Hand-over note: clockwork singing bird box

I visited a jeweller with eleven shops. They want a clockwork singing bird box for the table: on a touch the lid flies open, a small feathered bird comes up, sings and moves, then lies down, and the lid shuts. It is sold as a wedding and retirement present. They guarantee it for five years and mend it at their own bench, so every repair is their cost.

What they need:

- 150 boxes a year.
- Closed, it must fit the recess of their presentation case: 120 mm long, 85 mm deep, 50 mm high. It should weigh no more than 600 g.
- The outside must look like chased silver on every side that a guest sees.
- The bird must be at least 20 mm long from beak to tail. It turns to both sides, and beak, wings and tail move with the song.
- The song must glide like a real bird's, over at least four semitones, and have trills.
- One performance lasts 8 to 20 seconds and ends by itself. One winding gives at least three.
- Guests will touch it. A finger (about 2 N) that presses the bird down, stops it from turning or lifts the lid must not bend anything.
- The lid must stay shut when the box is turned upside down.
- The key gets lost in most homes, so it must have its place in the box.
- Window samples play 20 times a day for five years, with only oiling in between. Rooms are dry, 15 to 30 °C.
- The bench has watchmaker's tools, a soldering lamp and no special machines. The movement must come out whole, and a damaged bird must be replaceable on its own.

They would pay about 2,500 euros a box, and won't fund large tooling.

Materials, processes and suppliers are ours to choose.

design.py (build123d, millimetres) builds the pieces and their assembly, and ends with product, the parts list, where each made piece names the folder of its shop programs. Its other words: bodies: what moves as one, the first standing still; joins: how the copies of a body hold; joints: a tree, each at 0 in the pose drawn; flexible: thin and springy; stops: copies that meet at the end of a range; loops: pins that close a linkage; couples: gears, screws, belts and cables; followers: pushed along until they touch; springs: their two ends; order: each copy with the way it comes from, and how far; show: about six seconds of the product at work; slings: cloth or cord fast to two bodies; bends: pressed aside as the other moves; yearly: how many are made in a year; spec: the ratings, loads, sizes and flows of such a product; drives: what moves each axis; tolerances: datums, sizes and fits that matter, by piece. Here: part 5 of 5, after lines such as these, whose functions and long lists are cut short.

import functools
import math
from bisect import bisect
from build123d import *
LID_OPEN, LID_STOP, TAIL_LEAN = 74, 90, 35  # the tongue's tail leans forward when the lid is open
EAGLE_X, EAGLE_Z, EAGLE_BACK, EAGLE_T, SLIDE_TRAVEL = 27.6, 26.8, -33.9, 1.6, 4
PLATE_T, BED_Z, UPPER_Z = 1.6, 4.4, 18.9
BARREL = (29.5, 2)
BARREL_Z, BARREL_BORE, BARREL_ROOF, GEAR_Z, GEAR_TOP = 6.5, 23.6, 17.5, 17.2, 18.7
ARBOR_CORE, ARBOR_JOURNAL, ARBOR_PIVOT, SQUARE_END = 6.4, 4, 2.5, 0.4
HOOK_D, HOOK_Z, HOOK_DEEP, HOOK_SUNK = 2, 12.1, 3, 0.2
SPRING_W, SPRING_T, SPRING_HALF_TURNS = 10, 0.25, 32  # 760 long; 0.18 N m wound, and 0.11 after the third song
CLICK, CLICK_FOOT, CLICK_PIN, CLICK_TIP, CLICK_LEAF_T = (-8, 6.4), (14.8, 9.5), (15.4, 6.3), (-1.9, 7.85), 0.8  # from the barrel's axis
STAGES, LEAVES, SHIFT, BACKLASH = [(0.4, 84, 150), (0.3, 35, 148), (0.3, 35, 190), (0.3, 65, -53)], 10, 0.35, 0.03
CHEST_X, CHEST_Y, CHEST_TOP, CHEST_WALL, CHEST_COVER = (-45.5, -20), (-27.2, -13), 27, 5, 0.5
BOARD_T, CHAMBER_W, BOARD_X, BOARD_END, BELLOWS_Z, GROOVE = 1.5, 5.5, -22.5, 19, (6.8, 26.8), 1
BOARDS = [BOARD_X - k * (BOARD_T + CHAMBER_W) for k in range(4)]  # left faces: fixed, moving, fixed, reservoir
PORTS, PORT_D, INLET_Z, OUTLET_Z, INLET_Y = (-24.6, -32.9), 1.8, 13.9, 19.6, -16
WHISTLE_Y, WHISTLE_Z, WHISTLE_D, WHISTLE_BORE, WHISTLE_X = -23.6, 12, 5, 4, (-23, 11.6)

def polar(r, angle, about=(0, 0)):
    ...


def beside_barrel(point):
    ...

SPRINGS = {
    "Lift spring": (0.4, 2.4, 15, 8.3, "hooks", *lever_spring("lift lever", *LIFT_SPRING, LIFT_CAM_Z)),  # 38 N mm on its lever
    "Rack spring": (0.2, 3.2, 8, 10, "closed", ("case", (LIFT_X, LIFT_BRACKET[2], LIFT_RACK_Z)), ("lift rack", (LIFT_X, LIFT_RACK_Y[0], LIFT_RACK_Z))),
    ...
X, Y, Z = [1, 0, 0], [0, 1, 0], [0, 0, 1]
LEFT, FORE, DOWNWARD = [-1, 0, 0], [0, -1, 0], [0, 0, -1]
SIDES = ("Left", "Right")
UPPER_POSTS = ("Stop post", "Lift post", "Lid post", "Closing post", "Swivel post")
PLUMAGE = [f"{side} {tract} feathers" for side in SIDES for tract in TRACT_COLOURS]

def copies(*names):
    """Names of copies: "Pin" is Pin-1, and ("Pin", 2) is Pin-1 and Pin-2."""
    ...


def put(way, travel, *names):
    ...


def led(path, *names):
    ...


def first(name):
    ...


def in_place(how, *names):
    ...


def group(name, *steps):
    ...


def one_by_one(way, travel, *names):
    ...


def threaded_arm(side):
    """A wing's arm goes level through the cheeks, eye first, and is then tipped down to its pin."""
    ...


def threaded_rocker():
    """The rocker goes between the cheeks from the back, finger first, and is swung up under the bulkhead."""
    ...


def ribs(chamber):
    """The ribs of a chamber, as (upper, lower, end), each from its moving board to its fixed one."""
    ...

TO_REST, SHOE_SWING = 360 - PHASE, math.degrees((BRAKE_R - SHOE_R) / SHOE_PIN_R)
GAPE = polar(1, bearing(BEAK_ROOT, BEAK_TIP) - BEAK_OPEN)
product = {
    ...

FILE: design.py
    "springs": [
        *({"copy": f"{name}-1", "from": [start[0], list(start[1])], "to": [end[0], list(end[1])]} for name, (*_, start, end) in SPRINGS.items()),
        {"copy": "Click spring-1", "from": ["case", [*beside_barrel(CLICK_FOOT), BED_Z - 0.4]], "to": ["click", [*beside_barrel(CLICK_TIP), BED_Z - 0.4]]},
        {"copy": "Mainspring-1", "from": ["winding", [BARREL[0], BARREL[1] - (ARBOR_CORE + SPRING_T) / 2, HOOK_Z]],
         "to": ["barrel", [BARREL[0] - (BARREL_BORE - SPRING_T) / 2, BARREL[1], HOOK_Z]]},
    ],
    "drives": [{"joint": "barrel", "by": copies("Mainspring", "Barrel"), "rated": 0.11, "peak": 0.18, "speed": 26}],
    "order": [
        group("key", first("Key pipe"), put(X, 8, "Key bow")),
        group("compartment", first("Key compartment"), put(Y, 8, "Door spring"), put(Y, 10, "@key"), put(Y, 8, "Door"),
              put(LEFT, 6, "Door pin-1"), put(X, 6, "Door pin-2")),
        group("slide plate", first("Slide plate"), put(Y, 8, "Finger pin")),
        group("lid", first("Lid"), put([0, *polar(1, -90 - LID_OPEN)], 6, "Tongue")),
        group("second", first("Second pinion"), put(DOWNWARD, 14, "Train wheel-1")),
        group("third", first("Third pinion"), put(DOWNWARD, 14, "Train wheel-2")),
        group("arbor", first("Barrel arbor"), put(FORE, 5, "Arbor hook")),
        group("motor", first("Barrel"), put(DOWNWARD, 12, "Valve cam"), put(DOWNWARD, 8, "Pitch cam"), put(LEFT, 6, "Barrel hook"), put(DOWNWARD, 22, "@arbor"),
              in_place("wound", "Mainspring"), put(DOWNWARD, 10, "Barrel cover"), put([*polar(1, STAGES[0][2]), 0], 10, "@second")),
        group("governor", first("Governor pinion"), put(Z, 8, "Governor rotor"), put(Z, 5, ("Shoe pin", 2)), put(Z, 5, ("Governor shoe", 2))),
        group("cock", first("Governor bracket"), put(Z, 5, "Grille pillar")),
        # The piston's pin is pressed in with the rod on a V-block
        group("piston", first("Whistle cap"), put(LEFT, 16, "Piston"), put(Z, 10, "Piston pin")),
        group("whistle", first("Whistle tube"), put(LEFT, 6, "Whistle plug"), put(X, 14, "@piston")),
        group("reservoir", first("Reservoir board"), *one_by_one(LEFT, 4, "Relief valve", "Relief button", "Relief block", "Relief spring")),
        *(group(f"skin {k + 1}", first(f"Bellows skin-{k + 1}"), *(put(way, 8, *pair) for way, pair in zip((Z, DOWNWARD, Y), ribs(k)))) for k in range(3)),
        group("bellows", first("Air chamber"), put(Y, 4, "End board", "Middle board"), put(FORE, 12, ("Outlet valve", 2)),
              put(X, 26, "Valve spring"), put(X, 22, "Air valve"), put(FORE, 4, "Chamber cover"), put(FORE, 5, ("Cover screw", 2)),
              put(Y, 36, ("Inlet valve", 2)), put(Y, 36, ("Skin hinge", 2)), put(Y, 36, "Moving board"), put(Y, 36, "@reservoir"),
              *(put(Y, 38, f"@skin {k}") for k in (1, 2, 3)), put(Z, 4, "Board lug"), put(Z, 5, "Reservoir spring")),
        group("lifter", first("Flap lifter"), put(LEFT, 5, "Flap pin"), put(X, 5, "Lifter pin")),
        group("swivel lever", first("Swivel lever"), put(Z, 8, "Swivel finger")),
        group("closing lever", first("Closing lever"), put(Z, 4, "Closing stud")),
        group("lid lever", first("Lid lever"), put(Z, 4, "Opening stud")),
        group("swivel", first("Swivel bracket"), put(LEFT, 6, "Upright pin"), *one_by_one(FORE, 6, "Bell crank bush", "Bell crank", "Bell crank screw")),
        # The block is soldered on with its slot level with the arbor's window
        group("lift arbor", first("Lift arbor"), put(X, 12, "Post block"), put(LEFT, 6, "Lift pinion")),
        group("lift", first("Lift bracket"), put(FORE, 6, "Rack spring"), put(FORE, 20, "Lift rack"), put(X, 10, "@lift arbor"),
              put(LEFT, 4, "Lifter bush"), put(LEFT, 8, "@lifter"), put(LEFT, 6, "Lifter screw"),
              put(X, 20, "Swivel spring"), put(X, 16, "Swivel rack"), put(FORE, 6, "Swivel pinion"), put(X, 16, "@swivel")),
        group("upper plate", first("Upper plate"), put(Z, 6, ("Governor pin", 2), ("Bracket pin", 3), *UPPER_POSTS),
              put(Z, 6, "Stop stud", "Swivel stud", "Tall stud-2", "Lid stud"), put(Z, 12, "@lift"),
              put(Z, 6, "Flap bracket"), put(DOWNWARD, 6, ("Bracket screw", 3))),
        group("flap", first("Flap"), put(DOWNWARD, 5, "Flap arm")),
        group("rocker", first("Rocker"), put(LEFT, 6, "Tail"), put(X, 4, "Beak spring")),
        group("beak", first("Beak lever"), put([GAPE[0], 0, GAPE[1]], 4, "Lower beak")),
        # The bare frame is soldered, with a shim between its cheeks, and washed; only then do rocker, spring and push rod come near it
        group("frame", first("Post sleeve"), put(Z, 6, ("Cheek", 2)), put(Z, 9, "Bulkhead")),
        group("skeleton", first("@frame"), threaded_rocker(), put(Y, 6, "Tail pin"), put(DOWNWARD, 10, "Rocker spring"), put(Y, 6, "Bird pin-2", "Breast pin")),
        *(group(f"wing {k}", first(f"{side} wing"), put([0, -way[1], 0], 4, f"Wing socket-{k}"), *one_by_one(way, 8, f"Wing coverts-{k}", f"Flight feathers-{k}"))
          for k, (side, way) in enumerate(zip(SIDES, (Y, FORE)), 1)),
        group("bird", first("Post"), put(Z, 18, "Push rod"), put(Z, 8, "@skeleton"),
              put(X, 6, "@beak"), put(Y, 4, "Bird pin-1"), put(Z, 4, "Upper beak"),
              threaded_arm(1), threaded_arm(-1), put(X, 3, "Wing pin-1"), put(LEFT, 3, "Wing pin-2"), put(Z, 5, "Tail feathers"),
              *(step for k, (side, way) in enumerate(zip(SIDES, (Y, FORE)), 1) for step in (
                  *one_by_one(way, 8, f"{side} shell", f"Eye-{k}", *(name for name in PLUMAGE if name.startswith(side))), put(way, 8, f"@wing {k}")))),
        group("movement", first("Bedplate"), put(Z, 6, "Pitch stud", "Tall stud-1", "Pitch post", "Whistle saddle", ("Chamber pin", 2)),
              put(DOWNWARD, 6, "Steady pin-1", "Click"),
              put(DOWNWARD, 6, "Click pin"), put(Z, 6, ("Pillar", 4)), put(DOWNWARD, 6, ("Bedplate screw", 4)),
              *one_by_one(Z, 10, "Pitch lever", "Lever screw-1", "Crank pinion"), put(Z, 22, "@third"), put(Z, 24, "@motor"),
              led([[0, 0, 1.3], [-6, 0, 0], [0, 0, 20]], "Valve lever"), put(Z, 14, "Lever screw-2"),
              *one_by_one(DOWNWARD, 6, "Ratchet", "Click spring", "Click screw"), put(FORE, 5, "Ratchet pin"),
              put(Z, 28, "@bellows"), put(DOWNWARD, 6, ("Chamber screw", 2)), led([[3.3, 0, 0], [0, 0, 24]], "@whistle"), put(FORE, 8, "Pitch spring"),
              put(Z, 14, "Valve eccentric"), put(DOWNWARD, 14, "Eccentric screw"),
              put(Z, 20, "@upper plate"), put(Z, 16, ("Pillar screw", 4)),
              put(Z, 14, "Crank wheel"), put(Z, 14, "@governor"), put(Z, 10, ("Rod bush", 2)), led([[0, 0, 1.3], [0, 5, 0], [0, 0, 12]], "Bellows rod"),
              put(Z, 10, ("Rod screw", 2)),
              *one_by_one(Z, 16, "Stop cam", "Stop lever", "Lever screw-3", "Stop spring"), put(Z, 16, "@cock"), *one_by_one(Z, 16, "Governor screw", "Long spacer"),
              led([[0, 0, 1.15], [6.4, -0.8, 0], [0, 0, 14]], "@swivel lever"),
              *one_by_one(Z, 16, "Lever screw-4", "Swivel cam", "Swivel lever spring", "Cam spacer-1", "Lift cam", "Lift lever", "Lever screw-5", "Lift spring",
                          "Cam spacer-2"),
              put(Z, 16, "@closing lever"), *one_by_one(Z, 16, "Closing spring", "Lid cam"), put(Z, 16, "@lid lever"),
              *one_by_one(Z, 16, "Lever screw-6", "Lid spring", "Cam washer", "Cam screw"),
              put(LEFT, 4, "Flap bush"), led([[-1.3, 0, 0], [0, 0, 14]], "@flap"), put(LEFT, 6, "Flap screw"), put(Z, 6, "Grille"),
              put(Z, 5, ("Grille screw", 2)), put(Z, 14, "@bird"), put(FORE, 6, "Post clip")),
        first("Wall"), put(Z, 10, "Top"), put(Z, 5, ("Knuckle", 2)),
        led([[0, -12, 0], [0, 0, -26]], "@compartment"), put(DOWNWARD, 10, ("Compartment screw", 2)),
        put(FORE, 10, "Eagle"), put(Y, 4, "@slide plate"), put(Y, 4, "Slide spring"),
        # The step aside is for the standing bird's tail; at rest the movement goes straight in and out
        led([[0, 0, -3], [0, 1.3, 0], [0, 0, -56]], "@movement"), put(DOWNWARD, 8, ("Base spacer", 3)), put(DOWNWARD, 6, "Base"),
        put(DOWNWARD, 12, ("Case screw", 3)), put([0, *polar(1, 90 - TAIL_LEAN)], 14, "@lid"), put(LEFT, 24, "Hinge pin"),
    ],
    "show": [
        {"move": {"barrel": TO_REST}, "seconds": 2.2, "steady": True},
        {"move": {"slide": SLIDE_TRAVEL}, "seconds": 0.4},
        {"move": {"barrel": TO_REST + 12}, "seconds": 0.3, "steady": True},
        {"move": {"barrel": TO_REST + 36, "slide": 0}, "seconds": 0.6, "steady": True},
        {"move": {"barrel": 360}, "seconds": 4.6, "steady": True},
    ],
    # The holes of the cock's steady pins are reamed through cock and plate together, with the governor's bearings in line;
    # those of the air chamber's likewise, with the chamber screwed on
    "tolerances": {"together": [["Governor bracket", "Upper plate"], ["Air chamber", "Bedplate"]]},
    "spec": {
        "size": [104, None, None],
        "grams": 480,
        "flows": [{"of": "air", "bar": 0.008, "in": [BOARDS[2] - CHAMBER_W / 2, CHEST_Y[1] - 1, OUTLET_Z], "out": [WHISTLE_X[0] - 1, WHISTLE_Y, WHISTLE_Z],
                   "open": {"barrel": 0}, "shut": {"barrel": TO_REST}, "bore": 1}],
    },
}
